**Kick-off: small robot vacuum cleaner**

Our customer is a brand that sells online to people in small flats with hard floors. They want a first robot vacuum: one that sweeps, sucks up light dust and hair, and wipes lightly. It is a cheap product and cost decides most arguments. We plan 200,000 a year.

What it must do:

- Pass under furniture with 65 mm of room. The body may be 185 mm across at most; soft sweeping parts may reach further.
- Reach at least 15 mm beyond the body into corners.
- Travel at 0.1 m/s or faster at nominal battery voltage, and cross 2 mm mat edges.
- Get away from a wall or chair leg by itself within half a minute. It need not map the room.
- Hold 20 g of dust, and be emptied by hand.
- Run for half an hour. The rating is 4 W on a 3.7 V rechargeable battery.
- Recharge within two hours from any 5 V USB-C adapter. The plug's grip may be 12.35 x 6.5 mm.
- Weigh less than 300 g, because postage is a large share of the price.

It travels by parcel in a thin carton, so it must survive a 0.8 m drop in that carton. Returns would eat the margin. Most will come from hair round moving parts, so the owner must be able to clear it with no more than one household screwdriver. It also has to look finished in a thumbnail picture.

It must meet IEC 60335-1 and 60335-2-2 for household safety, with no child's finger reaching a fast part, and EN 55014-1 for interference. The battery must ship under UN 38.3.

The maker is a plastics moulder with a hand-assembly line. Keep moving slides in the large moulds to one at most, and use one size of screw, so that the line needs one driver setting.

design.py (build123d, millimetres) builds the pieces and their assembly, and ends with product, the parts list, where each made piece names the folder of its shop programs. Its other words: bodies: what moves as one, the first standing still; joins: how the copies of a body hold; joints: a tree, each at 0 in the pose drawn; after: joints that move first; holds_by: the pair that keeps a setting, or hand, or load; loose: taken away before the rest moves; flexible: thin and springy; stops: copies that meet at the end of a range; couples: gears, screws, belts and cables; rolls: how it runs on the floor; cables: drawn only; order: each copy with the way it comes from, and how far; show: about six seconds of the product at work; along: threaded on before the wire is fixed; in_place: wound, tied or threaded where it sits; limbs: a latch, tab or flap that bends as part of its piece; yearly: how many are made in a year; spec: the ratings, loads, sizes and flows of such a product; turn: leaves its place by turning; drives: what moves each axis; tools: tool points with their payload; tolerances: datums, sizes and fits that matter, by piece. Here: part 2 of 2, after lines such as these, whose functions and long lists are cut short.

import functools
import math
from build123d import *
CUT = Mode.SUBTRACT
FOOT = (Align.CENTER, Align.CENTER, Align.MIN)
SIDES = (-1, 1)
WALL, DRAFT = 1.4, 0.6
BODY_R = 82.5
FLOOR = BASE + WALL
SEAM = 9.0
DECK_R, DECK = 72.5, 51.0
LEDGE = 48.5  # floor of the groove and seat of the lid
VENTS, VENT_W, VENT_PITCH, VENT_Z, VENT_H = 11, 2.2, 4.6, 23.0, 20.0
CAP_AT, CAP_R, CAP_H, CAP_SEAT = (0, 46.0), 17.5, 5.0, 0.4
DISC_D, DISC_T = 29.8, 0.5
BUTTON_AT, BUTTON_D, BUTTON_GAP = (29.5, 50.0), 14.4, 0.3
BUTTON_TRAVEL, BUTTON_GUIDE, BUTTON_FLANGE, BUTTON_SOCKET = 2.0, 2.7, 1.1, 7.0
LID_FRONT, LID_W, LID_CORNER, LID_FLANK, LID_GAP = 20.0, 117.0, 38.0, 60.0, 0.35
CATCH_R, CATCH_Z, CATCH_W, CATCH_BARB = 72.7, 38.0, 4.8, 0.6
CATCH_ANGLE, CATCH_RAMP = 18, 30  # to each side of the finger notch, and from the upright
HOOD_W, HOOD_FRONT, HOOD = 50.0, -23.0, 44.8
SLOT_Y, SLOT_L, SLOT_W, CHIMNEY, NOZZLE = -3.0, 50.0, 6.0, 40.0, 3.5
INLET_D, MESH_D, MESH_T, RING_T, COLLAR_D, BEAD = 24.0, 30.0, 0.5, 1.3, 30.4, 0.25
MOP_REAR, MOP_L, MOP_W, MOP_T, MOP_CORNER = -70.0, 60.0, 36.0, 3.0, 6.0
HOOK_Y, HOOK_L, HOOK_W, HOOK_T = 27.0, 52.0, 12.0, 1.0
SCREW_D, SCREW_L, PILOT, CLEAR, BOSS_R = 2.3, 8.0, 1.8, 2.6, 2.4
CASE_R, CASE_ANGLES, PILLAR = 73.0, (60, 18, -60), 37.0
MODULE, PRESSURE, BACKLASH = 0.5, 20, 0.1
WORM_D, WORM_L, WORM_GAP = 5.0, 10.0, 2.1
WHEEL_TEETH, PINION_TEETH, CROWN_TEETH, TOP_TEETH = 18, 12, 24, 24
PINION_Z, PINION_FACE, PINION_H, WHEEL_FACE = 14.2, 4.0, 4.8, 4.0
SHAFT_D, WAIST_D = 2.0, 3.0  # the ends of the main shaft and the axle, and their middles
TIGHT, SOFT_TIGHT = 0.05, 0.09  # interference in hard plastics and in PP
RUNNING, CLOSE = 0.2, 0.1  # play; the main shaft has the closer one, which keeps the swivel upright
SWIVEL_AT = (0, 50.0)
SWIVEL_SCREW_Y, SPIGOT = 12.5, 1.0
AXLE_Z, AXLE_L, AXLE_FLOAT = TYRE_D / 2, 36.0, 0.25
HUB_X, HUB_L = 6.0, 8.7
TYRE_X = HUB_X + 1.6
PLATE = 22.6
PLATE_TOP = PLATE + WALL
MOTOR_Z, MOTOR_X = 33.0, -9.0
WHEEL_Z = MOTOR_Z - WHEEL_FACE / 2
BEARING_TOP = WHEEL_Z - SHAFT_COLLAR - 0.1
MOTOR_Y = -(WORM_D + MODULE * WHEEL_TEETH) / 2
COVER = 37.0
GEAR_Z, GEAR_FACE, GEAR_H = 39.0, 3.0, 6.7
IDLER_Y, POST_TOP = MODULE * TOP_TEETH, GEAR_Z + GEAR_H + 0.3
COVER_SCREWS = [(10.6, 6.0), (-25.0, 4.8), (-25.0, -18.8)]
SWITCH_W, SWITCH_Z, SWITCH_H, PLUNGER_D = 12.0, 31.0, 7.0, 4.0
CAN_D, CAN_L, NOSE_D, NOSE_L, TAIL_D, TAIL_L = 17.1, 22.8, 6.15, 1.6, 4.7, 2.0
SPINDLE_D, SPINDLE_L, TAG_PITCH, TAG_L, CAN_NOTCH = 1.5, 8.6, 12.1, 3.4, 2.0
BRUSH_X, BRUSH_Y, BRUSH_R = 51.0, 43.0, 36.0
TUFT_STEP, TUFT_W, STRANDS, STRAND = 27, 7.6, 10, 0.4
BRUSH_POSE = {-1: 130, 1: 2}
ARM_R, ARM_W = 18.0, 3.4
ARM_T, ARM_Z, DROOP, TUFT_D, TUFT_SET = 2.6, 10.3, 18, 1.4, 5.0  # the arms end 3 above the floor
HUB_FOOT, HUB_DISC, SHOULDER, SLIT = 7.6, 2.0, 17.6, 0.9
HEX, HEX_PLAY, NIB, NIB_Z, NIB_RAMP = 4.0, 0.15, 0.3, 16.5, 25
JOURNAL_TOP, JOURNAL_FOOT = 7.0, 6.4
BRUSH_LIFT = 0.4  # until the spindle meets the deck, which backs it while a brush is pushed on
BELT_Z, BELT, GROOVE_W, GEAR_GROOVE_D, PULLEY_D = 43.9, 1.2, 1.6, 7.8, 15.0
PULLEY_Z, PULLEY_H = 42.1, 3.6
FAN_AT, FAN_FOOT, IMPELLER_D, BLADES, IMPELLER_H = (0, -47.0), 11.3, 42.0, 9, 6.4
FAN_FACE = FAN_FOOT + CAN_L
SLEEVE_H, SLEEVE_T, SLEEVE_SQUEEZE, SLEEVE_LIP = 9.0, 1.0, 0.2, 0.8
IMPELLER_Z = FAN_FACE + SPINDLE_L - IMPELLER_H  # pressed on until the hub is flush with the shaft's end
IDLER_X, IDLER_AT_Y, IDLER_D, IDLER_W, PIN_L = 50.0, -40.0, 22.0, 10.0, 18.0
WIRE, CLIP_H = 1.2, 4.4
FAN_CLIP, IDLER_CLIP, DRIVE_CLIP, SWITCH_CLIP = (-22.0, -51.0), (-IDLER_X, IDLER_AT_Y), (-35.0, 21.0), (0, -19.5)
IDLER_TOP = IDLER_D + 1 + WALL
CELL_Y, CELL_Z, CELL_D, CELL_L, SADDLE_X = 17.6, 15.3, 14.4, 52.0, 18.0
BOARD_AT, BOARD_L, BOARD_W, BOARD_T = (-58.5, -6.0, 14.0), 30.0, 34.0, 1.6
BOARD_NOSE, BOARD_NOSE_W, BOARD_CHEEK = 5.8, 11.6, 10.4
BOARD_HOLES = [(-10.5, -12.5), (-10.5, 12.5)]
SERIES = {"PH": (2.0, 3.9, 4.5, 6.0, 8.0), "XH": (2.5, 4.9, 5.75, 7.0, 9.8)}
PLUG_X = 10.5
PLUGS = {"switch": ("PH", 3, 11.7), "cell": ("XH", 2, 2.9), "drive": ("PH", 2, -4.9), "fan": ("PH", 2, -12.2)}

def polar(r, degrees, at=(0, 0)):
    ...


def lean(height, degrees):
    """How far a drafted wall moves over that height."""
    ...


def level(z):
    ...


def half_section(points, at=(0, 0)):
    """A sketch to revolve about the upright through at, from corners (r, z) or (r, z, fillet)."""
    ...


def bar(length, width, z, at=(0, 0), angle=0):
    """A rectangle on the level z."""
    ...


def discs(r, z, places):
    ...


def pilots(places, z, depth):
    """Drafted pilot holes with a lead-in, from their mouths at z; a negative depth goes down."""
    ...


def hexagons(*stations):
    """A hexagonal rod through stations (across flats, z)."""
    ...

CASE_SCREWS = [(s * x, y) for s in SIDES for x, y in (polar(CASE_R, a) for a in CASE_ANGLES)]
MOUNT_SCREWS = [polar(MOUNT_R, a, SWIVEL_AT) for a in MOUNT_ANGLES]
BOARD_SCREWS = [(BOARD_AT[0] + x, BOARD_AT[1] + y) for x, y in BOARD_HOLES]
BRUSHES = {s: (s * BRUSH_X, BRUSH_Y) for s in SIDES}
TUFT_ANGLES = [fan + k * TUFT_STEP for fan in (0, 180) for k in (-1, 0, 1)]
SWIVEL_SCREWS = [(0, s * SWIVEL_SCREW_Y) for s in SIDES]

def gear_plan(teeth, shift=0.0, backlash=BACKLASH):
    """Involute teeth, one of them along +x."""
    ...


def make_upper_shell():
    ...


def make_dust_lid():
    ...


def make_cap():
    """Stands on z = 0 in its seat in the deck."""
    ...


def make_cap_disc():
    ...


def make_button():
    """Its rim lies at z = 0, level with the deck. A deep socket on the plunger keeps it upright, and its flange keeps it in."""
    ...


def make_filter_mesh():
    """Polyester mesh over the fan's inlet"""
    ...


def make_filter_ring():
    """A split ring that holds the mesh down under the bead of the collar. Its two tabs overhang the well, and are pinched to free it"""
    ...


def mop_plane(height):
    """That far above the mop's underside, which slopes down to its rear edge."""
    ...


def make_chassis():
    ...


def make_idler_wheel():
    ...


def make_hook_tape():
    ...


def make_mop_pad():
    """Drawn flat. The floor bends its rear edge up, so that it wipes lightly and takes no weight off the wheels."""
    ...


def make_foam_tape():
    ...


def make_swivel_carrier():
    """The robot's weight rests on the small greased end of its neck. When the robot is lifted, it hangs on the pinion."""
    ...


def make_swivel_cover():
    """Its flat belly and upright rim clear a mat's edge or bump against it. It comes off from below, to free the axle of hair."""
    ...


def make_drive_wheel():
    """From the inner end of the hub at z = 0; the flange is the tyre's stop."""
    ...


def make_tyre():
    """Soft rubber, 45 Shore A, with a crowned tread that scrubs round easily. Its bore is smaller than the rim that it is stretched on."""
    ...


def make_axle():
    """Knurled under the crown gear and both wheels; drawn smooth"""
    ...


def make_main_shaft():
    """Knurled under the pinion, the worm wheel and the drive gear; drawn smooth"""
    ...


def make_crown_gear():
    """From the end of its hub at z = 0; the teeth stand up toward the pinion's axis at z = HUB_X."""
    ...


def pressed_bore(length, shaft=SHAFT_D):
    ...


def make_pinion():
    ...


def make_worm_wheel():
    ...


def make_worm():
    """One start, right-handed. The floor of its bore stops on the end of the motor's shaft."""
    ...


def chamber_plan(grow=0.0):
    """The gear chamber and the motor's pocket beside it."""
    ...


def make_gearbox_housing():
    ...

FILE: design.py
def motor_hump(grow):
    """The room of the motor's can under the cover, with sloping ends."""
    r, x0, x1 = CAN_D / 2 + grow, MOTOR_X - CAN_L - 0.3 - grow, MOTOR_X + 0.2 + grow * 0.8
    with BuildPart() as hump:
        with BuildSketch(Plane.XZ.offset(-MOTOR_Y)):
            Polygon((x0 - 0.3, MOTOR_Z), (x1 + 0.2, MOTOR_Z), (x1 - 0.1, MOTOR_Z + r), (x0, MOTOR_Z + r), align=None)
        revolve(axis=Axis((0, MOTOR_Y, MOTOR_Z), (1, 0, 0)))
        split(bisect_by=level(COVER))
    return hump.part


@functools.cache
def make_gearbox_cover():
    top = COVER + WALL
    with BuildPart() as cover:
        with BuildSketch(level(COVER)):
            add(chamber_plan(WALL + 0.1))
            with Locations((MOTOR_X - CAN_L - 1, MOTOR_Y)):
                RectangleRounded(3, CAN_D + 3.5, 1)
            with Locations(*COVER_SCREWS):
                Circle(BOSS_R + 0.6)
        extrude(amount=WALL)
        add(motor_hump(1.1))
        add(motor_hump(0), mode=CUT)
        # A lip inside the chamber's walls sets the cover on the housing
        with BuildSketch(level(COVER)):
            add(chamber_plan().faces().sort_by(Axis.X)[-1])
            add(chamber_plan(-0.2).faces().sort_by(Axis.X)[-1].scale(0.86, about=(0, 2.8, 0)), mode=CUT)
            with Locations((MOTOR_X, MOTOR_Y)):
                Rectangle(8, NOSE_D + 4, mode=CUT)
        extrude(amount=-0.8)
        # Upper bearing of the main shaft
        boss = WHEEL_Z + WHEEL_FACE + 0.3
        extrude(discs(WAIST_D / 2 + 1.2, boss, [(0, 0)]), GEAR_Z - 0.4 - boss)
        # Post of the idler gear
        extrude(discs(BOSS_R + 1.1, top, [(0, IDLER_Y)]), GEAR_Z - top - 0.1)
        extrude(discs(BOSS_R - 0.1, top, [(0, IDLER_Y)]), POST_TOP - top, taper=DRAFT)
        with Locations((0, 0, COVER)):
            with Locations(*COVER_SCREWS):
                Cylinder(CLEAR / 2, 30, mode=CUT)
            Cylinder((WAIST_D + CLOSE) / 2, 30, mode=CUT)
        add(pilots([(0, IDLER_Y)], POST_TOP, -SCREW_L), mode=CUT)
    return cover.part


def gear_flanges():
    """The belt groove above a top gear's teeth."""
    low, high, r = BELT_Z - GEAR_Z - GROOVE_W / 2, BELT_Z - GEAR_Z + GROOVE_W / 2, GEAR_GROOVE_D / 2
    return half_section([(0, GEAR_FACE), (r + 1.4, GEAR_FACE), (r + 1.4, low - 0.2), (r, low), (r, high), (r + 1.4, high + 0.2), (r + 1.4, GEAR_H), (0, GEAR_H)])


@functools.cache
def make_drive_gear():
    with BuildPart() as gear:
        extrude(gear_plan(TOP_TEETH), GEAR_FACE)
        revolve(gear_flanges(), Axis.Z)
        revolve(half_section([(2.2, 0), (4.2, 0), (4.1, GEAR_FACE - 0.6), (2.3, GEAR_FACE - 0.6)]), Axis.Z, mode=CUT)
        revolve(pressed_bore(GEAR_H), Axis.Z, mode=CUT)
    return gear.part


@functools.cache
def make_idler_gear():
    with BuildPart() as gear:
        extrude(gear_plan(TOP_TEETH), GEAR_FACE)
        revolve(gear_flanges(), Axis.Z)
        bore = BOSS_R - 0.1 + RUNNING / 2
        revolve(half_section([(0, 0), (bore + 0.3, 0), (bore, 0.3), (bore - lean(GEAR_H, DRAFT), GEAR_H), (0, GEAR_H)]), Axis.Z, mode=CUT)
    return gear.part


# ---- Side brushes and their drive


def nib_section(flats, waist):
    """Stations of the hexagon of a spindle or its socket, where ramps lead into its waist and out again"""
    ramp = (flats - waist) / 2 / lean(1, NIB_RAMP)
    return [(flats, NIB_Z - 0.1 - ramp), (waist, NIB_Z - 0.1), (waist, NIB_Z + 0.1), (flats, NIB_Z + 0.1 + ramp)]


@functools.cache
def make_brush_pulley():
    """Pulley and hollow spindle in one, with z = 0 on the floor"""
    foot, r = PULLEY_Z, PULLEY_D / 2
    top, low, high = foot + PULLEY_H, BELT_Z - GROOVE_W / 2, BELT_Z + GROOVE_W / 2
    with BuildPart() as pulley:
        spindle = [(0, SHOULDER), (JOURNAL_FOOT / 2 - 0.3, SHOULDER), (JOURNAL_FOOT / 2, SHOULDER + 0.3), (JOURNAL_TOP / 2, foot)]
        groove = [(r + 1.7, foot), (r + 1.7, low - 0.2), (r, low), (r, high), (r + 1.7, high + 0.2), (r + 1.7, top)]
        crown = DECK - WALL - BRUSH_LIFT
        collar = [(JOURNAL_TOP / 2, top), (JOURNAL_TOP / 2 - 0.05, crown), (JOURNAL_TOP / 2 - 1.15, crown)]
        revolve(half_section([*spindle, *groove, *collar, (JOURNAL_FOOT / 2 - 1.3, SHOULDER + 1.5), (0, SHOULDER + 1.5)]), Axis.Z)
        with BuildSketch(level(top)):
            Circle(r - 1.2)
            Circle(JOURNAL_TOP / 2, mode=CUT)
            Rectangle(PULLEY_D, 1, mode=CUT)
            Rectangle(1, PULLEY_D, mode=CUT)
        extrude(amount=1.2 - PULLEY_H, mode=CUT)
        # Hexagon with a lead-in, and a groove that the brush clicks into
        add(hexagons((HEX - 0.8, HUB_FOOT), (HEX, HUB_FOOT + 0.9), *nib_section(HEX, HEX - 2 * NIB - 0.1), (HEX, SHOULDER)))
        extrude(discs(0.75, HUB_FOOT, [(0, 0)]), 4.5, taper=1, mode=CUT)
    return pulley.part


def arm_plane(angle, r):
    """Square to an arm of the brush, r from its axis, looking outward."""
    way = Vector(*polar(1, angle), -lean(1, DROOP))
    return Plane(Vector(0, 0, ARM_Z) + way * r, x_dir=(*polar(1, angle + 90), 0), z_dir=way)


def brush_socket():
    """The open socket of a brush: a slip fit on the hexagon, with a nib on each flat"""
    flats = HEX + HEX_PLAY
    return hexagons((flats, HUB_FOOT), *nib_section(flats, HEX - 2 * NIB), (flats, SHOULDER))


@functools.cache
def brush_hub_blank():
    """The hub as moulded, with z = 0 on the floor. Its six fingers spring over the hexagon at about 5 N."""
    top, root, hub = SHOULDER - 0.1, HUB_FOOT + HUB_DISC, 8.0
    edge = ARM_Z - lean(hub, DROOP)
    with BuildPart() as blank:
        for a in TUFT_ANGLES:
            with BuildSketch(arm_plane(a, 6.8)):
                SlotOverall(ARM_W, ARM_T)
            extrude(amount=ARM_R - 4)
        extrude(discs(ARM_R, 0, [(0, 0)]), top, mode=Mode.INTERSECT)
        revolve(half_section([(0, HUB_FOOT), (5.2, HUB_FOOT), (5.4, edge - 1), (hub - 0.1, edge - 1.6), (hub, edge), (hub - 0.1, edge + 1.6), (7, root), (3.25, root), (3.15, top), (0, top)]), Axis.Z)
        add(brush_socket(), mode=CUT)
        for a in (0, 60, 120):
            extrude(bar(hub, SLIT, root, angle=a), top - root, taper=-DRAFT, mode=CUT)
    return blank.part


@functools.cache
def make_brush_hub():
    with BuildPart() as hub:
        add(brush_hub_blank())
        for a in TUFT_ANGLES:
            with BuildSketch(arm_plane(a, ARM_R - TUFT_SET)):
                Circle(TUFT_D / 2)
            extrude(amount=TUFT_SET + 1, mode=CUT)
    return hub.part


@functools.cache
def make_tuft():
    """A bundle of nylon bristles, stapled into an arm along x."""
    mouth = arm_plane(0, ARM_R).origin.Z
    with BuildPart() as tuft:
        with BuildSketch(arm_plane(0, ARM_R - TUFT_SET)):
            Circle((TUFT_D + SOFT_TIGHT) / 2)
        extrude(amount=TUFT_SET + 1.5)
        for count, root, tip in ((STRANDS, mouth - 0.25, -0.1), (STRANDS - 2, mouth + 0.25, 0.5)):
            with BuildPart():
                with BuildSketch(Plane.XZ):
                    with BuildLine():
                        TangentArc((ARM_R, root), (BRUSH_R, tip), tangent=polar(1, -DROOP))
                    trace(line_width=STRAND)
                extrude(amount=TUFT_W, both=True)
                with BuildSketch(level(-1)):
                    for k in range(count):
                        spread = (k - (count - 1) / 2) / (STRANDS - 1)
                        near, far = spread * 1.7, spread * (TUFT_W - STRAND)
                        Polygon((ARM_R + 0.2, near - STRAND / 2), (BRUSH_R - 0.1, far - STRAND / 2), (BRUSH_R - 0.1, far + STRAND / 2), (ARM_R + 0.2, near + STRAND / 2), align=None)
                extrude(amount=ARM_Z, mode=Mode.INTERSECT)
    return tuft.part


def belt_span(side):
    """Where a belt's gear stands, and how far and which way its pulley lies."""
    start = (SWIVEL_AT[0], SWIVEL_AT[1] + (IDLER_Y if side > 0 else 0))
    dx, dy = BRUSHES[side][0] - start[0], BRUSHES[side][1] - start[1]
    return start, math.hypot(dx, dy), math.degrees(math.atan2(dy, dx))


@functools.cache
def make_belt(side):
    """A square rubber band as it sits, stretched by a seventh"""
    span = belt_span(side)[1]
    slope = math.degrees(math.asin((PULLEY_D - GEAR_GROOVE_D) / 2 / span))
    with BuildPart() as belt:
        with BuildSketch():
            for grow, mode in ((BELT, Mode.ADD), (0, CUT)):
                with BuildLine():
                    small = CenterArc((0, 0), GEAR_GROOVE_D / 2 + grow, 90 + slope, 180 - 2 * slope)
                    large = CenterArc((span, 0), PULLEY_D / 2 + grow, -90 - slope, 180 + 2 * slope)
                    Line(small @ 1, large @ 0)
                    Line(large @ 1, small @ 0)
                make_face(mode=mode)
        extrude(amount=BELT / 2, both=True)
    return belt.part


# ---- Fan and electrics


@functools.cache
def make_impeller():
    """Open wheel with backward-curved blades; it turns anticlockwise from above."""
    r, bore, eye, drop = IMPELLER_D / 2, (SPINDLE_D - TIGHT) / 2, 9.0, 3.0
    with BuildPart(mode=Mode.PRIVATE) as blade:
        with BuildSketch(level(-drop)):
            with BuildLine():
                spine = ThreePointArc(polar(eye, 0), polar((eye + r) / 2, -9), polar(r - 0.9, -25))
            SlotArc(spine, 1.3)
        extrude(amount=IMPELLER_H + drop, taper=1)
        revolve(half_section([(0, 0.5), (eye + 0.5, 0.5), (r, 0.5 - drop), (r, IMPELLER_H + 1), (0, IMPELLER_H + 1)]), Axis.Z, mode=Mode.INTERSECT)
    with BuildPart() as impeller:
        revolve(half_section([(bore + 0.2, 0), (eye + 0.5, 0), (r, -drop), (r, 1.1 - drop), (eye + 0.5, 1.1), (2.3, 1.1, 1), (2.1, IMPELLER_H), (bore, IMPELLER_H), (bore, 0.3)]), Axis.Z)
        with PolarLocations(0, BLADES):
            add(blade.part)
    return impeller.part


@functools.cache
def make_motor_sleeve():
    """A rubber cup that is squeezed between the fan motor and its socket."""
    bore = CAN_D / 2 - SLEEVE_SQUEEZE / 2
    r = bore + SLEEVE_T
    with BuildPart() as sleeve:
        revolve(half_section([(bore - 0.8, 0), (r - 0.3, 0), (r, 0.4), (r, SLEEVE_H), (bore, SLEEVE_H), (bore, SLEEVE_LIP), (bore - 0.8, SLEEVE_LIP)]), Axis.Z)
    return sleeve.part


@functools.cache
def make_motor_can():
    """Front face at z = 0; the two tags stand out behind, on the x axis."""
    r, bore = CAN_D / 2, SPINDLE_D / 2 + 0.02
    with BuildPart() as can:
        revolve(half_section([(0, -CAN_L - TAIL_L), (TAIL_D / 2, -CAN_L - TAIL_L), (TAIL_D / 2, -CAN_L), (r, -CAN_L), (r, 0, 0.5), (NOSE_D / 2, 0), (NOSE_D / 2, NOSE_L), (bore, NOSE_L), (bore, -CAN_L), (0, -CAN_L)]), Axis.Z)
        with BuildSketch(level(-CAN_L)):
            with GridLocations(TAG_PITCH, 0, 2, 1):
                Rectangle(0.3, 1.6)
        extrude(amount=-TAG_L)
        extrude(discs(1, 0, [(0, -5.1), (0, 5.1)]), -1.5, mode=CUT)
        extrude(bar(CAN_NOTCH, 2.4, -CAN_L, (0, r)), CAN_NOTCH, mode=CUT)
    return can.part


@functools.cache
def make_motor_shaft():
    with BuildPart() as shaft:
        with Locations((0, 0, -CAN_L + 0.1)):
            Cylinder(SPINDLE_D / 2, CAN_L - 0.1 + SPINDLE_L, align=FOOT)
    return shaft.part


@functools.cache
def make_capacitor():
    """A ceramic disc with its leads bent to the motor's tags."""
    reach = TAG_PITCH / 2 - 0.15
    with BuildPart() as capacitor:
        extrude(discs(2, -1, [(0, 4.8)]), 2)
        with BuildSketch():
            for side in SIDES:
                Polygon(*[(side * x, y) for x, y in ((1, 4.3), (reach - 0.5, 1.0), (reach - 0.5, -0.6), (reach, -0.6), (reach, 1.3), (1.3, 4.7))][::side], align=None)
        extrude(amount=0.25, both=True)
    return capacitor.part


@functools.cache
def make_switch_body():
    with BuildPart() as body:
        Box(SWITCH_W, SWITCH_W, SWITCH_H, align=FOOT)
        extrude(discs(3.5, SWITCH_H, [(0, 0)]), 2)
        extrude(discs(PLUNGER_D / 2 + 0.05, 2, [(0, 0)]), SWITCH_H, mode=CUT)
        for side in SIDES:
            extrude(bar(2, 3, 4.5, (side * 3, -SWITCH_W / 2 - 1.5)), 0.4)
    return body.part


@functools.cache
def make_switch_plunger():
    with BuildPart() as plunger:
        Cylinder(PLUNGER_D / 2, DECK - 1.6 - SWITCH_Z - 2 - BUTTON_TRAVEL, align=FOOT)
    return plunger.part


@functools.cache
def make_cell():
    """A 14500 cell with its protection under the sleeve."""
    with BuildPart() as cell:
        Cylinder(CELL_D / 2, CELL_L)
        fillet(cell.edges().filter_by(GeomType.CIRCLE), 0.8)
    return cell.part


def board_plan():
    with BuildSketch() as plan:
        Rectangle(BOARD_L, BOARD_W)
        # The nose carries the USB socket, and its cheek the lamp
        root, tip, half = -BOARD_L / 2, -BOARD_L / 2 - BOARD_NOSE, BOARD_NOSE_W / 2
        Polygon((root, half), (tip, half), (tip, -half), (tip + 1.5, -BOARD_CHEEK), (root, -BOARD_CHEEK), align=None)
        fillet(plan.vertices(), 1)
    return plan.sketch


@functools.cache
def make_charge_board():
    with BuildPart() as board:
        extrude(board_plan(), BOARD_T)
        extrude(discs(1.35, 0, BOARD_HOLES), BOARD_T, mode=CUT)
    return board.part


@functools.cache
def make_plug(series, pins):
    """A JST header with its keyed plug pushed in."""
    pitch, ends, width, high, mated = SERIES[series]
    length = (pins - 1) * pitch + ends
    with BuildPart() as plug:
        Box(width, length, high, align=FOOT)
        extrude(bar(width - 1.1, length - 0.1, high), mated - high)
        extrude(bar(1, 1, 2, (0.25 - width / 2, 0)), high - 2, mode=CUT)
    return plug.part


@functools.cache
def make_screw(length=SCREW_L):
    """Pan-head tapping screw with a cross recess."""
    r = SCREW_D / 2
    with BuildPart() as screw:
        revolve(half_section([(0, -length), (0.25, -length), (r, 1.84 - length), (r, 0), (2.2, 0), (2.2, 1.1), (1.45, 1.9), (0, 1.9)]), Axis.Z)
        for angle in (0, 90):
            extrude(bar(2.3, 0.55, 1.9, angle=angle), -1, mode=CUT)
    return screw.part


@functools.cache
def make_washer():
    with BuildPart() as washer:
        revolve(half_section([(1.35, 0), (3, 0), (3, 0.5), (1.35, 0.5)]), Axis.Z)
    return washer.part


@functools.cache
def make_idler_pin():
    with BuildPart() as pin:
        Cylinder(SHAFT_D / 2, PIN_L, align=FOOT)
        chamfer(pin.edges().filter_by(GeomType.CIRCLE), 0.2)
    return pin.part


# ---- Places

SWIVEL = Pos(*SWIVEL_AT)
ALONG_X = {s: Rot(0, s * 90, 0) for s in SIDES}
DOWN = Rot(180, 0, 0)
DRIVE_MOTOR = SWIVEL * Pos(MOTOR_X, MOTOR_Y, MOTOR_Z) * ALONG_X[1] * Rot(0, 0, -90)
FAN_MOTOR = Pos(*FAN_AT, FAN_FACE)
ON_TAGS = Pos(0, 0, -CAN_L - 1.5)
BRUSH = {s: Pos(*BRUSHES[s]) * Rot(0, 0, BRUSH_POSE[s]) for s in SIDES}
BOARD = Pos(*BOARD_AT)
ON_BOARD = {name: BOARD * Pos(PLUG_X, y, BOARD_T) for name, (_, _, y) in PLUGS.items()}
# The worm is turned until a groove faces the wheel's tooth
WORM_TURN = 180 - 360 * (-MOTOR_X - WORM_GAP) / (math.pi * MODULE)

if __name__ == "__main__":
    screw = make_screw()
    assembly = Compound(children=[
        Pos() * make_chassis(),  # Chassis-1
        Pos() * make_upper_shell(),  # Upper shell-1
        Pos() * make_dust_lid(),  # Dust lid-1
        Pos(*CAP_AT, DECK - CAP_SEAT) * make_cap(),  # Cap-1
        Pos(*CAP_AT, DECK + CAP_H - DISC_T) * make_cap_disc(),  # Cap disc-1
        Pos(*BUTTON_AT, DECK) * make_button(),  # Button-1
        Pos(*FAN_AT, HOOD) * make_filter_mesh(),  # Filter mesh-1
        Pos(*FAN_AT, HOOD + MESH_T) * make_filter_ring(),  # Filter ring-1
        SWIVEL * make_swivel_carrier(),  # Swivel carrier-1
        SWIVEL * make_swivel_cover(),  # Swivel cover-1
        SWIVEL * Pos(0, 0, AXLE_Z) * ALONG_X[1] * make_axle(),  # Axle-1
        SWIVEL * Pos(-HUB_X, 0, AXLE_Z) * ALONG_X[1] * make_crown_gear(),  # Crown gear-1
        *[SWIVEL * Pos(s * HUB_X, 0, AXLE_Z) * ALONG_X[s] * make_drive_wheel() for s in SIDES],  # Drive wheel
        *[SWIVEL * Pos(s * TYRE_X, 0, AXLE_Z) * ALONG_X[s] * make_tyre() for s in SIDES],  # Tyre
        SWIVEL * make_main_shaft(),  # Main shaft-1
        SWIVEL * Pos(0, 0, PINION_Z) * Rot(0, 0, 180 / PINION_TEETH) * make_pinion(),  # Pinion-1
        SWIVEL * Pos(0, 0, WHEEL_Z) * Rot(0, 0, -90) * make_worm_wheel(),  # Worm wheel-1
        SWIVEL * make_gearbox_housing(),  # Gearbox housing-1
        SWIVEL * make_gearbox_cover(),  # Gearbox cover-1
        DRIVE_MOTOR * make_motor_can(),  # Drive motor-1
        DRIVE_MOTOR * make_motor_shaft(),  # Drive motor shaft-1
        DRIVE_MOTOR * Pos(0, 0, WORM_GAP) * Rot(0, 0, WORM_TURN) * make_worm(),  # Worm-1
        SWIVEL * Pos(0, 0, GEAR_Z) * make_drive_gear(),  # Drive gear-1
        SWIVEL * Pos(0, IDLER_Y, GEAR_Z) * Rot(0, 0, 180 / TOP_TEETH) * make_idler_gear(),  # Idler gear-1
        SWIVEL * Pos(0, IDLER_Y, POST_TOP) * make_washer(),  # Gear washer-1
        *[BRUSH[s] * make_brush_pulley() for s in SIDES],  # Brush pulley
        Pos(*belt_span(-1)[0], BELT_Z) * Rot(0, 0, belt_span(-1)[2]) * make_belt(-1),  # Left belt-1
        Pos(*belt_span(1)[0], BELT_Z) * Rot(0, 0, belt_span(1)[2]) * make_belt(1),  # Right belt-1
        *[BRUSH[s] * make_brush_hub() for s in SIDES],  # Brush hub
        *[BRUSH[s] * Rot(0, 0, a) * make_tuft() for s in SIDES for a in TUFT_ANGLES],  # Bristle tuft
        FAN_MOTOR * make_motor_can(),  # Fan motor-1
        FAN_MOTOR * make_motor_shaft(),  # Fan motor shaft-1
        Pos(*FAN_AT, FAN_FOOT - SLEEVE_LIP) * make_motor_sleeve(),  # Motor sleeve-1
        Pos(*FAN_AT, IMPELLER_Z) * make_impeller(),  # Impeller-1
        *[motor * ON_TAGS * make_capacitor() for motor in (DRIVE_MOTOR, FAN_MOTOR)],  # Suppression capacitor
        *[Pos(s * IDLER_X, IDLER_AT_Y, IDLER_D / 2) * ALONG_X[1] * make_idler_wheel() for s in SIDES],  # Idler wheel
        *[Pos(s * IDLER_X - PIN_L / 2, IDLER_AT_Y, IDLER_D / 2) * ALONG_X[1] * make_idler_pin() for s in SIDES],  # Idler pin
        Pos(*BUTTON_AT, SWITCH_Z) * make_switch_body(),  # Switch-1
        Pos(*BUTTON_AT, SWITCH_Z + 2 + BUTTON_TRAVEL) * make_switch_plunger(),  # Switch plunger-1
        Pos(0, CELL_Y, FLOOR) * make_foam_tape(),  # Foam tape-1
        Pos(0, CELL_Y, CELL_Z) * ALONG_X[1] * make_cell(),  # Battery-1
        BOARD * make_charge_board(),  # Charge board-1
        ON_BOARD["switch"] * make_plug(*PLUGS["switch"][:2]),  # Switch plug-1
        ON_BOARD["cell"] * make_plug(*PLUGS["cell"][:2]),  # Cell plug-1
        *[ON_BOARD[motor] * make_plug(*PLUGS[motor][:2]) for motor in ("drive", "fan")],  # Plug
        mop_plane(MOP_T).location * Pos(0, HOOK_Y) * make_hook_tape(),  # Hook tape-1
        mop_plane(0).location * Pos(0, MOP_W / 2) * make_mop_pad(),  # Mop pad-1
        *[Pos(*at, PILLAR - WALL) * DOWN * screw for at in CASE_SCREWS],  # Case screw
        *[Pos(*at, PLATE_TOP) * screw for at in MOUNT_SCREWS],  # Gearbox screw
        *[SWIVEL * Pos(*at, COVER + WALL) * screw for at in COVER_SCREWS],  # Cover screw
        *[SWIVEL * Pos(*at, AXLE_Z - SPIGOT - WALL) * DOWN * screw for at in SWIVEL_SCREWS],  # Swivel screw
        SWIVEL * Pos(0, IDLER_Y, POST_TOP + 0.5) * screw,  # Gear screw-1
        *[Pos(*at, BOARD_AT[2] + BOARD_T) * screw for at in BOARD_SCREWS],  # Board screw
    ])


def copies(name, count):
    return [f"{name}-{k + 1}" for k in range(count)]


def made(name, material, finish, **more):
    return {name: {"folder": name.lower().replace(" ", "_"), "material": material, "finish": finish, **more}}


def put(names, way, travel):
    return {"put": [names] if isinstance(names, str) else names, "from": way, "travel": travel}


def catch_limb(name, angle):
    x, y = polar(DECK_R - 0.6, angle - 90)
    return {"name": name, "of": "Dust lid-1", "box": [[x - 4, y - 3, CATCH_Z - 5], [x + 4, y + 3, LEDGE]], "at": [x, y, LEDGE], "axis": [*polar(1, angle), 0], "range": [0, CATCH_BEND]}


def running(shaft, heading, seconds):
    return {"move": {"drive rotor": shaft * WHEEL_TEETH, "swivel": heading - shaft, "impeller": 2 * shaft}, "seconds": seconds, "steady": True}


def lead(colour, plug, pin, *points):
    """A 28 AWG wire from an end pin of a plug, through points, to its tag."""
    series, pins, y = PLUGS[plug]
    pitch, *_, mated = SERIES[series]
    start = ["frame", [BOARD_AT[0] + PLUG_X, BOARD_AT[1] + y + pin * pitch * (pins - 1) / 2, BOARD_AT[2] + BOARD_T + mated], UP]
    return {"d": WIRE, "finish": f"{colour} plastic", "through": [start, *[["frame", list(at), list(way)] for at, way in points]]}


def clipped(at, z, storey, way):
    """Where the lower (-1) or upper (1) wire of a pair lies in its clip."""
    return (*at, z + 1.5 + storey * (WIRE + 0.2) / 2), way


UP, BELOW, RIGHT, LEFT, AHEAD, BEHIND = [0, 0, 1], [0, 0, -1], [1, 0, 0], [-1, 0, 0], [0, 1, 0], [0, -1, 0]

BLACK, WHITE = "#1c1c1e plastic", "#f0eee6 plastic"
# The worm gives the main shaft 217 rpm and 4 mN m. From there the axle turns at 108 rpm (0.11 m/s) and the brushes
# at 120 rpm; a belt slips when its brush meets 4 mN m. Both wheels are fast on the axle and bear 1.4 N together.
# Their grip, not the body, holds the swivel's heading, so the body trails in behind it and crosses the floor in a wide arc.
# Idlers, brushes and mop drag with 0.12 N. At a wall the thrust rises to 0.7 of the tyres' grip, and the pinion walks the swivel round.
# The fan draws about 1.3 L/s, which is 4.5 to 5.5 m/s in the chimney. All bearings are greased plastic.
DRIVE_RPM, FAN_RPM = 3900, 9000
DRIVE_UNIT = f"brushed DC motor {CAN_D} x {CAN_L}, 3.7 V 0.5 W, 0.48 mN m at {DRIVE_RPM} rpm, knurled shaft"
FAN_UNIT = f"brushed DC motor {CAN_D} x {CAN_L}, 3.7 V 1.2 W, 0.6 mN m at {FAN_RPM} rpm, knurled shaft"
SWITCH_UNIT = "latching push switch 12 x 12 with return spring, 30 V 1.5 A"
TAPPING = f"TAPPING {SCREW_D}x{SCREW_L:g}"
TUFTS = copies("Bristle tuft", 2 * len(TUFT_ANGLES))
HEADERS = ["Switch plug-1", "Cell plug-1", *copies("Plug", 2)]
LEFT_TUFTS, RIGHT_TUFTS = TUFTS[: len(TUFT_ANGLES)], TUFTS[len(TUFT_ANGLES) :]
MOTOR_AT = (SWIVEL_AT[0] + MOTOR_X, SWIVEL_AT[1] + MOTOR_Y, MOTOR_Z)
LID_PIVOT, LID_TILT, CATCH_BEND = [0, LID_FRONT, LEDGE], 9, 5
CATCHES = {"left catch": -CATCH_ANGLE, "right catch": CATCH_ANGLE}
LID_WAY = [0, *polar(1, 180 - LID_TILT - 23)]  # along the tongues
MOP_WAY = list(-mop_plane(0).z_dir)
TAG_X = MOTOR_AT[0] - CAN_L - TAG_L
WALL_TURN = 110  # how far the swivel walks at a wall that is met head-on
DRIVE_MOTOR_PARTS, FAN_MOTOR_PARTS = ["Drive motor-1", "Drive motor shaft-1"], ["Fan motor-1", "Fan motor shaft-1"]


product = {
    "name": "Robot vacuum cleaner",
    "yearly": 200000,
    "pieces": {
        **made("Upper shell", "ABS", BLACK),
        **made("Chassis", "ABS", BLACK),
        **made("Dust lid", "ABS", BLACK),
        **made("Cap", "ABS", "chrome"),
        **made("Cap disc", "aluminium 1050-H14", "aluminium"),
        **made("Button", "ABS", BLACK),
        **made("Filter mesh", "fabric", "#c8c8c8 fabric"),  # polyester mesh
        **made("Filter ring", "ABS", BLACK),
        **made("Swivel carrier", "acetal (POM)", BLACK),
        **made("Swivel cover", "ABS", BLACK),
        **made("Axle", "cold-heading steel C10C", "nickel"),
        **made("Main shaft", "cold-heading steel C10C", "nickel"),
        **made("Crown gear", "PA6", WHITE),
        **made("Pinion", "acetal (POM)", WHITE),
        **made("Drive wheel", "acetal (POM)", BLACK),
        **made("Tyre", "rubber NR", "black rubber"),
        **made("Worm", "acetal (POM)", WHITE),
        **made("Worm wheel", "PA6", WHITE),
        **made("Gearbox housing", "ABS", BLACK),
        **made("Gearbox cover", "ABS", BLACK),
        **made("Drive gear", "acetal (POM)", WHITE),
        **made("Idler gear", "PA6", WHITE),
        **made("Brush pulley", "acetal (POM)", BLACK),
        **made("Brush hub", "PP", BLACK),
        **made("Impeller", "acetal (POM)", BLACK),
        **made("Motor sleeve", "rubber NR", "black rubber"),
        **made("Idler wheel", "PP", BLACK),
        **made("Hook tape", "fabric", "black fabric"),  # self-adhesive nylon hook tape
        **made("Mop pad", "felt", "#d8d8d8 felt"),
        **made("Foam tape", "foam", "#303030 foam"),
        **made("Charge board", "FR4", "green"),
        "Bristle tuft": {"bought": "tuft of nylon bristles 1.4 x 24", "material": "PA6", "finish": "#101010 plastic", "grams": 0.03, "flexible": True},  # the tufting machine takes it from bought filament
        "Left belt": {"bought": "square rubber belt 1.2 x 1.2, 125 long", "material": "rubber NR", "finish": "#e8e4d8 rubber", "grams": 0.2},
        "Right belt": {"bought": "square rubber belt 1.2 x 1.2, 130 long", "material": "rubber NR", "finish": "#f0a818 rubber", "grams": 0.2},
        "Drive motor": {"bought": DRIVE_UNIT, "material": "steel", "finish": "zinc steel", "grams": 17.6},
        "Drive motor shaft": {"bought": DRIVE_UNIT, "material": "steel", "finish": "steel", "grams": 0.4},
        "Fan motor": {"bought": FAN_UNIT, "material": "steel", "finish": "zinc steel", "grams": 17.6},
        "Fan motor shaft": {"bought": FAN_UNIT, "material": "steel", "finish": "steel", "grams": 0.4},
        "Suppression capacitor": {"bought": "ceramic disc capacitor 100 nF 50 V", "material": "ceramic", "finish": "#c87828 plastic", "grams": 0.1},
        "Switch": {"bought": SWITCH_UNIT, "material": "PA6", "finish": WHITE, "grams": 1.0},
        "Switch plunger": {"bought": SWITCH_UNIT, "material": "PA6", "finish": WHITE, "grams": 0.2},
        # The thermistor is on the cell's own protection board, so two leads leave it
        "Battery": {"bought": "lithium-ion battery 14500, 3.7 V 0.3 Ah, with protection board and NTC thermistor", "material": "steel", "finish": "#2060c0 plastic", "grams": 14},
        "Plug": {"bought": "JST PH 2-pin header with keyed plug, 2 A", "material": "PA6", "finish": WHITE, "grams": 0.2},
        "Switch plug": {"bought": "JST PH 3-pin header with keyed plug, 2 A", "material": "PA6", "finish": WHITE, "grams": 0.3},
        "Cell plug": {"bought": "JST XH 2-pin header with keyed plug, 3 A", "material": "PA6", "finish": WHITE, "grams": 0.4},
        "Idler pin": {"bought": f"ISO2338 {SHAFT_D:g}x{PIN_L:g}"},
        "Gear washer": {"bought": "ISO7089 M2.5"},
        **{name: {"bought": TAPPING} for name in ("Case screw", "Gearbox screw", "Cover screw", "Swivel screw", "Gear screw", "Board screw")},
    },
    "bodies": {
        "frame": ["Chassis-1"],
        "swivel": ["Swivel carrier-1", "Swivel cover-1", *copies("Swivel screw", 2)],
        "axle": ["Axle-1", "Crown gear-1", *copies("Drive wheel", 2), *copies("Tyre", 2)],
        "main shaft": ["Main shaft-1", "Pinion-1", "Worm wheel-1", "Drive gear-1"],
        "drive rotor": ["Drive motor shaft-1", "Worm-1"],
        "idler gear": ["Idler gear-1"],
        "left brush": ["Brush pulley-1", "Brush hub-1", *LEFT_TUFTS],
        "right brush": ["Brush pulley-2", "Brush hub-2", *RIGHT_TUFTS],
        "impeller": ["Fan motor shaft-1", "Impeller-1"],
        "left idler": ["Idler wheel-1"],
        "right idler": ["Idler wheel-2"],
        "button": ["Button-1", "Switch plunger-1"],
        "lid": ["Dust lid-1"],
        "mop": ["Mop pad-1"],
    },
    "joins": [
        ["Cap-1", "Upper shell-1", "snap"],
        ["Cap disc-1", "Cap-1", "glue"],
        ["Filter ring-1", "Upper shell-1", "snap"],
        ["Button-1", "Switch plunger-1", "rests"],
        ["Switch-1", "Gearbox housing-1", "press"],  # a light fit; the deck keeps it in through the button
        ["Crown gear-1", "Axle-1", "press"],
        *[[f"Drive wheel-{k}", "Axle-1", "press"] for k in (1, 2)],
        *[[f"Tyre-{k}", f"Drive wheel-{k}", "press"] for k in (1, 2)],
        *[[gear, "Main shaft-1", "press"] for gear in ("Pinion-1", "Worm wheel-1", "Drive gear-1")],
        ["Worm-1", "Drive motor shaft-1", "press"],
        ["Impeller-1", "Fan motor shaft-1", "press"],
        ["Motor sleeve-1", "Fan motor-1", "press"],
        ["Motor sleeve-1", "Chassis-1", "press"],
        ["Suppression capacitor-1", "Drive motor-1", "solder"],
        ["Suppression capacitor-2", "Fan motor-1", "solder"],
        *[[f"Brush hub-{k}", f"Brush pulley-{k}", "snap"] for k in (1, 2)],
        # Each tuft is driven into its hole on a wire staple
        *[[tuft, "Brush hub-1", "press"] for tuft in LEFT_TUFTS],
        *[[tuft, "Brush hub-2", "press"] for tuft in RIGHT_TUFTS],
        *[[pin, "Chassis-1", "snap"] for pin in copies("Idler pin", 2)],
        ["Foam tape-1", "Chassis-1", "glue"],
        ["Battery-1", "Foam tape-1", "glue"],
        *[[plug, "Charge board-1", "solder"] for plug in HEADERS],
        ["Hook tape-1", "Chassis-1", "glue"],
    ],
    "joints": [
        # The main shaft is the swivel's kingpin, and swivel and axle form a differential. The swivel is free; the tyres' grip on the floor
        # holds it. Running straight it falls back as fast as the shaft advances, and at a wall the shaft takes it round.
        {"name": "swivel", "type": "hinge", "on": "main shaft", "moves": "swivel", "at": [*SWIVEL_AT, PLATE + 1], "axis": BELOW, "holds_by": "load"},
        {"name": "axle", "type": "hinge", "on": "swivel", "moves": "axle", "at": [*SWIVEL_AT, AXLE_Z], "axis": LEFT},
        {"name": "main shaft", "type": "hinge", "on": "frame", "moves": "main shaft", "at": [*SWIVEL_AT, COVER], "axis": BELOW},
        {"name": "drive rotor", "type": "hinge", "on": "frame", "moves": "drive rotor", "at": list(MOTOR_AT), "axis": RIGHT},
        {"name": "idler gear", "type": "hinge", "on": "frame", "moves": "idler gear", "at": [SWIVEL_AT[0], SWIVEL_AT[1] + IDLER_Y, GEAR_Z + GEAR_FACE], "axis": UP},
        {"name": "left brush", "type": "hinge", "on": "frame", "moves": "left brush", "at": [*BRUSHES[-1], PULLEY_Z - 3], "axis": BELOW},
        {"name": "right brush", "type": "hinge", "on": "frame", "moves": "right brush", "at": [*BRUSHES[1], PULLEY_Z - 3], "axis": UP},
        {"name": "impeller", "type": "hinge", "on": "frame", "moves": "impeller", "at": [*FAN_AT, FAN_FACE], "axis": UP},
        {"name": "left idler", "type": "hinge", "on": "frame", "moves": "left idler", "at": [-IDLER_X, IDLER_AT_Y, IDLER_D / 2], "axis": LEFT},
        {"name": "right idler", "type": "hinge", "on": "frame", "moves": "right idler", "at": [IDLER_X, IDLER_AT_Y, IDLER_D / 2], "axis": LEFT},
        {"name": "button", "type": "slide", "on": "frame", "moves": "button", "at": [*BUTTON_AT, SWITCH_Z + SWITCH_H], "axis": BELOW, "range": [0, BUTTON_TRAVEL], "holds_by": ["Switch-1", "Switch plunger-1"]},
        # The lid has no hinge: a lift at the notch bends the catches by their ramps, the lid tilts on its tongues, and then comes right off
        {"name": "lid", "type": "hinge", "on": "frame", "moves": "lid", "at": LID_PIVOT, "axis": LEFT, "range": [0, LID_TILT], "holds_by": "hand", "after": dict.fromkeys(CATCHES, CATCH_BEND)},
        # The mop clings to the hook tape and is peeled off
        {"name": "mop", "type": "slide", "on": "frame", "moves": "mop", "at": list(mop_plane(MOP_T).from_local_coords((0, HOOK_Y))), "axis": MOP_WAY, "range": [0, 20], "loose": True},
    ],
    "limbs": [catch_limb(name, angle) for name, angle in CATCHES.items()],
    "stops": [
        {"joint": "button", "at": 0, "between": ["Button-1", "Upper shell-1"]},
        {"joint": "button", "at": BUTTON_TRAVEL, "between": ["Switch plunger-1", "Switch-1"]},
        *[{"joint": "lid", "at": at, "between": ["Dust lid-1", "Upper shell-1"]} for at in (0, LID_TILT)],
    ],
    "couples": [
        {"follows": "main shaft", "drive": "drive rotor", "ratio": 1 / WHEEL_TEETH, "between": ["Worm wheel-1", "Worm-1"]},
        {"follows": "axle", "drive": "swivel", "ratio": -PINION_TEETH / CROWN_TEETH, "between": ["Crown gear-1", "Pinion-1"]},
        {"follows": "idler gear", "drive": "main shaft", "ratio": 1, "between": ["Idler gear-1", "Drive gear-1"]},
        {"follows": "left brush", "drive": "main shaft", "between": ["Brush pulley-1", "Drive gear-1"], "belt": "Left belt-1"},
        {"follows": "right brush", "drive": "idler gear", "between": ["Brush pulley-2", "Idler gear-1"], "belt": "Right belt-1"},
    ],
    "drives": [
        {"joint": "drive rotor", "by": DRIVE_MOTOR_PARTS, "rated": 0.00048, "peak": 0.0024, "speed": DRIVE_RPM * 6},  # for wheel, swivel and both brushes
        {"joint": "impeller", "by": FAN_MOTOR_PARTS, "rated": 0.0006, "peak": 0.003, "speed": FAN_RPM * 6},
    ],
    "tools": [{"on": "Upper shell-1", "at": [0, (SLOT_Y + HOOD_FRONT) / 2 - 1, SEAM + WALL], "payload_kg": 0.02}],  # a well full of dust
    "rolls": {"along": AHEAD, "wheels": [["axle", "Tyre-1"], ["axle", "Tyre-2"], ["left idler", "Idler wheel-1"], ["right idler", "Idler wheel-2"]], "driven_by": "axle"},
    # Rails: USB 5 V 0.26 A feeds the charger; the battery, 3.7 V, gives 0.45 A running and 1.4 A with both motors stalled.
    # Battery -> cell plug -> 1.5 A fuse -> switch plug -> latching switch (the only stop by hand) -> a resettable fuse for each motor ->
    # drive plug and fan plug -> motors -> a measuring resistor for each -> a transistor in their common return, which the charger
    # turns off while USB is plugged in, and the board after 2 s above 0.25 A (drive motor) or 0.6 A (fan motor).
    # In running the drive motor takes up to 0.15 A, at a wall 0.22 A, and the fan motor 0.3 A; each has 100 nF on its tags. There are no floor sensors.
    "cables": [
        *[lead("red", "switch", pin, ((-37, 20 + pin, 32), (1, 0.7, 0)), ((-14, 27, 27 + pin), RIGHT), clipped((SWITCH_CLIP[0], SWIVEL_AT[1] + SWITCH_CLIP[1]), PLATE_TOP, pin, RIGHT), ((BUTTON_AT[0] - 3 * pin, BUTTON_AT[1] - SWITCH_W / 2 - 3, SWITCH_Z + 4.7), AHEAD)) for pin in SIDES],
        *[lead(colour, "cell", pin, ((-44 - pin / 2, 6 + pin, 31 - pin), (0.4, 1, -0.4)), ((-CELL_L / 2, CELL_Y + 1.5 * pin, CELL_Z), RIGHT)) for colour, pin in (("red", 1), ("black", -1))],
        *[lead(colour, "drive", pin, ((-53 + pin, 4, 33), AHEAD), ((-41 + pin, 13, 16 + pin), (0.8, 0.2, -1)), clipped(DRIVE_CLIP, FLOOR, pin, AHEAD), ((-41, 32 - pin, 25), (-0.3, 0.4, 1)), ((TAG_X, MOTOR_AT[1] - pin * TAG_PITCH / 2, MOTOR_Z), RIGHT)) for colour, pin in (("green", 1), ("white", -1))],
        lead("red", "fan", -1, clipped(IDLER_CLIP, IDLER_TOP, -1, BEHIND), ((-39, -54, 18), (1, 0, -0.7)), clipped(FAN_CLIP, FLOOR, 1, RIGHT), ((-11.5, FAN_AT[1], FLOOR + 2), RIGHT), ((-TAG_PITCH / 2, FAN_AT[1], FLOOR + 2), RIGHT)),
        lead("green", "fan", 1, ((-48.5, -25, 30), BEHIND), clipped(IDLER_CLIP, IDLER_TOP, 1, BEHIND), ((-40, -56, 17), (1, 0, -0.7)), clipped(FAN_CLIP, FLOOR, -1, RIGHT), ((0, -60, FLOOR + 1.5), RIGHT), ((16, -52, FLOOR + 2), AHEAD), ((11, FAN_AT[1], FLOOR + 2), LEFT), ((TAG_PITCH / 2, FAN_AT[1], FLOOR + 2), LEFT)),
    ],
    "order": [
        {"put": ["Chassis-1"]},
        *[step for k in (1, 2) for step in (
            {"group": f"idler {k}", "steps": [{"put": [f"Idler wheel-{k}"]}, put(f"Idler pin-{k}", RIGHT, 20)]},
            put(f"@idler {k}", BELOW, 25),
        )],
        {"group": "shaft", "steps": [{"put": ["Main shaft-1"]}, put("Worm wheel-1", UP, 20)]},
        {"group": "wheel set", "steps": [
            {"put": ["Axle-1"]}, put("Crown gear-1", LEFT, 20), put("Drive wheel-1", LEFT, 15), put("Tyre-1", LEFT, 15), put("Drive wheel-2", RIGHT, 15), put("Tyre-2", RIGHT, 15),
        ]},
        {"group": "drive motor", "steps": [{"put": DRIVE_MOTOR_PARTS}, put("Worm-1", RIGHT, 10), put("Suppression capacitor-1", LEFT, 6)]},
        # The drive is a unit of its own. Its wheels go in last, so that an anvil backs the shaft while the gears are pressed on.
        {"group": "drive", "steps": [
            {"put": ["Gearbox housing-1"]}, put("@shaft", UP, 30), put("Swivel carrier-1", BELOW, 20), put("Pinion-1", BELOW, 15),
            put("@drive motor", UP, 25), put("Gearbox cover-1", UP, 15), put(copies("Cover screw", 3), UP, 15),
            put("Drive gear-1", UP, 12), put("Idler gear-1", UP, 12), put("Gear washer-1", UP, 5), put("Gear screw-1", UP, 12),
            put("@wheel set", BELOW, 20), put("Swivel cover-1", BELOW, 15), put(copies("Swivel screw", 2), BELOW, 20),
        ]},
        put("@drive", UP, 45),
        put(copies("Gearbox screw", 3), UP, 25),
        # The switch goes in with its leads on, before the belt that runs over it
        put(["Switch-1", "Switch plunger-1"], UP, 20),
        put(copies("Brush pulley", 2), UP, 40),
        {"put": ["Left belt-1", "Right belt-1"], "in_place": "wound"},  # endless bands, stretched over the flanges
        {"group": "fan", "steps": [{"put": FAN_MOTOR_PARTS}, put("Impeller-1", UP, 15), put("Motor sleeve-1", BELOW, 15), put("Suppression capacitor-2", BELOW, 6)]},
        put("@fan", UP, 20),
        put("Button-1", UP, 10),
        {"group": "board", "steps": [{"put": ["Charge board-1"]}, put(HEADERS, UP, 10)]},
        put("@board", UP, 35),
        put(copies("Board screw", 2), UP, 15),
        put("Foam tape-1", UP, 20),
        put("Battery-1", UP, 35),
        {"group": "top", "steps": [
            {"put": ["Upper shell-1"]}, put("Cap-1", UP, 10), put("Cap disc-1", UP, 5), put("Filter mesh-1", UP, 10), put("Filter ring-1", UP, 10),
        ]},
        put("@top", UP, 50),
        put(copies("Case screw", len(CASE_SCREWS)), BELOW, 40),
        {"put": ["Dust lid-1"], "turn": {"at": LID_PIVOT, "axis": LEFT, "angle": LID_TILT}, "from": LID_WAY, "travel": 40},
        *[step for k, tufts in ((1, LEFT_TUFTS), (2, RIGHT_TUFTS)) for step in (
            {"group": f"brush {k}", "steps": [{"put": [f"Brush hub-{k}"]}, *[put(tuft, list(arm_plane(a + BRUSH_POSE[2 * k - 3], 0).z_dir), 8) for tuft, a in zip(tufts, TUFT_ANGLES)]]},
            put(f"@brush {k}", BELOW, 20),
        )],
        put("Hook tape-1", MOP_WAY, 10),
        put("Mop pad-1", MOP_WAY, 10),
    ],
    "show": [
        {"move": {"button": BUTTON_TRAVEL}, "seconds": 0.3},
        {"move": {"button": 0}, "seconds": 0.2},
        running(1800, 0, 1.8),  # sweeps ahead
        running(1800 + WALL_TURN, WALL_TURN, 0.6),  # at a wall the wheels stand, and the shaft walks the swivel round
        running(2900, 0, 1.0),
        running(4000, 0, 1.1),
        {"move": dict.fromkeys(CATCHES, CATCH_BEND), "seconds": 0.3},
        {"move": {"lid": LID_TILT}, "seconds": 0.8},
    ],
    # The main shaft's three bores are held close: a swivel that tilts by much more than a degree lifts one tyre at a wall, and is slow to turn away
    "tolerances": {
        name: {"features": [{"at": [0, 0, z], "size": [-0.05, 0.02]}]}
        for name, z in (("Swivel carrier", PLATE), ("Gearbox housing", BEARING_TOP - 1), ("Gearbox cover", COVER))
    },
    "spec": {
        "grams": 240,
        "size": [None, 2 * BODY_R, DECK + CAP_H],
        "volts": 3.7,
        "watts": 4,  # as rated; it runs on about 1.7
        "run_hours": 0.5,
        "flows": [{"of": "air", "in": [0, SLOT_Y, NOZZLE + 1], "out": [0, 1 - BODY_R + 0.5, VENT_Z]}],
    },
}
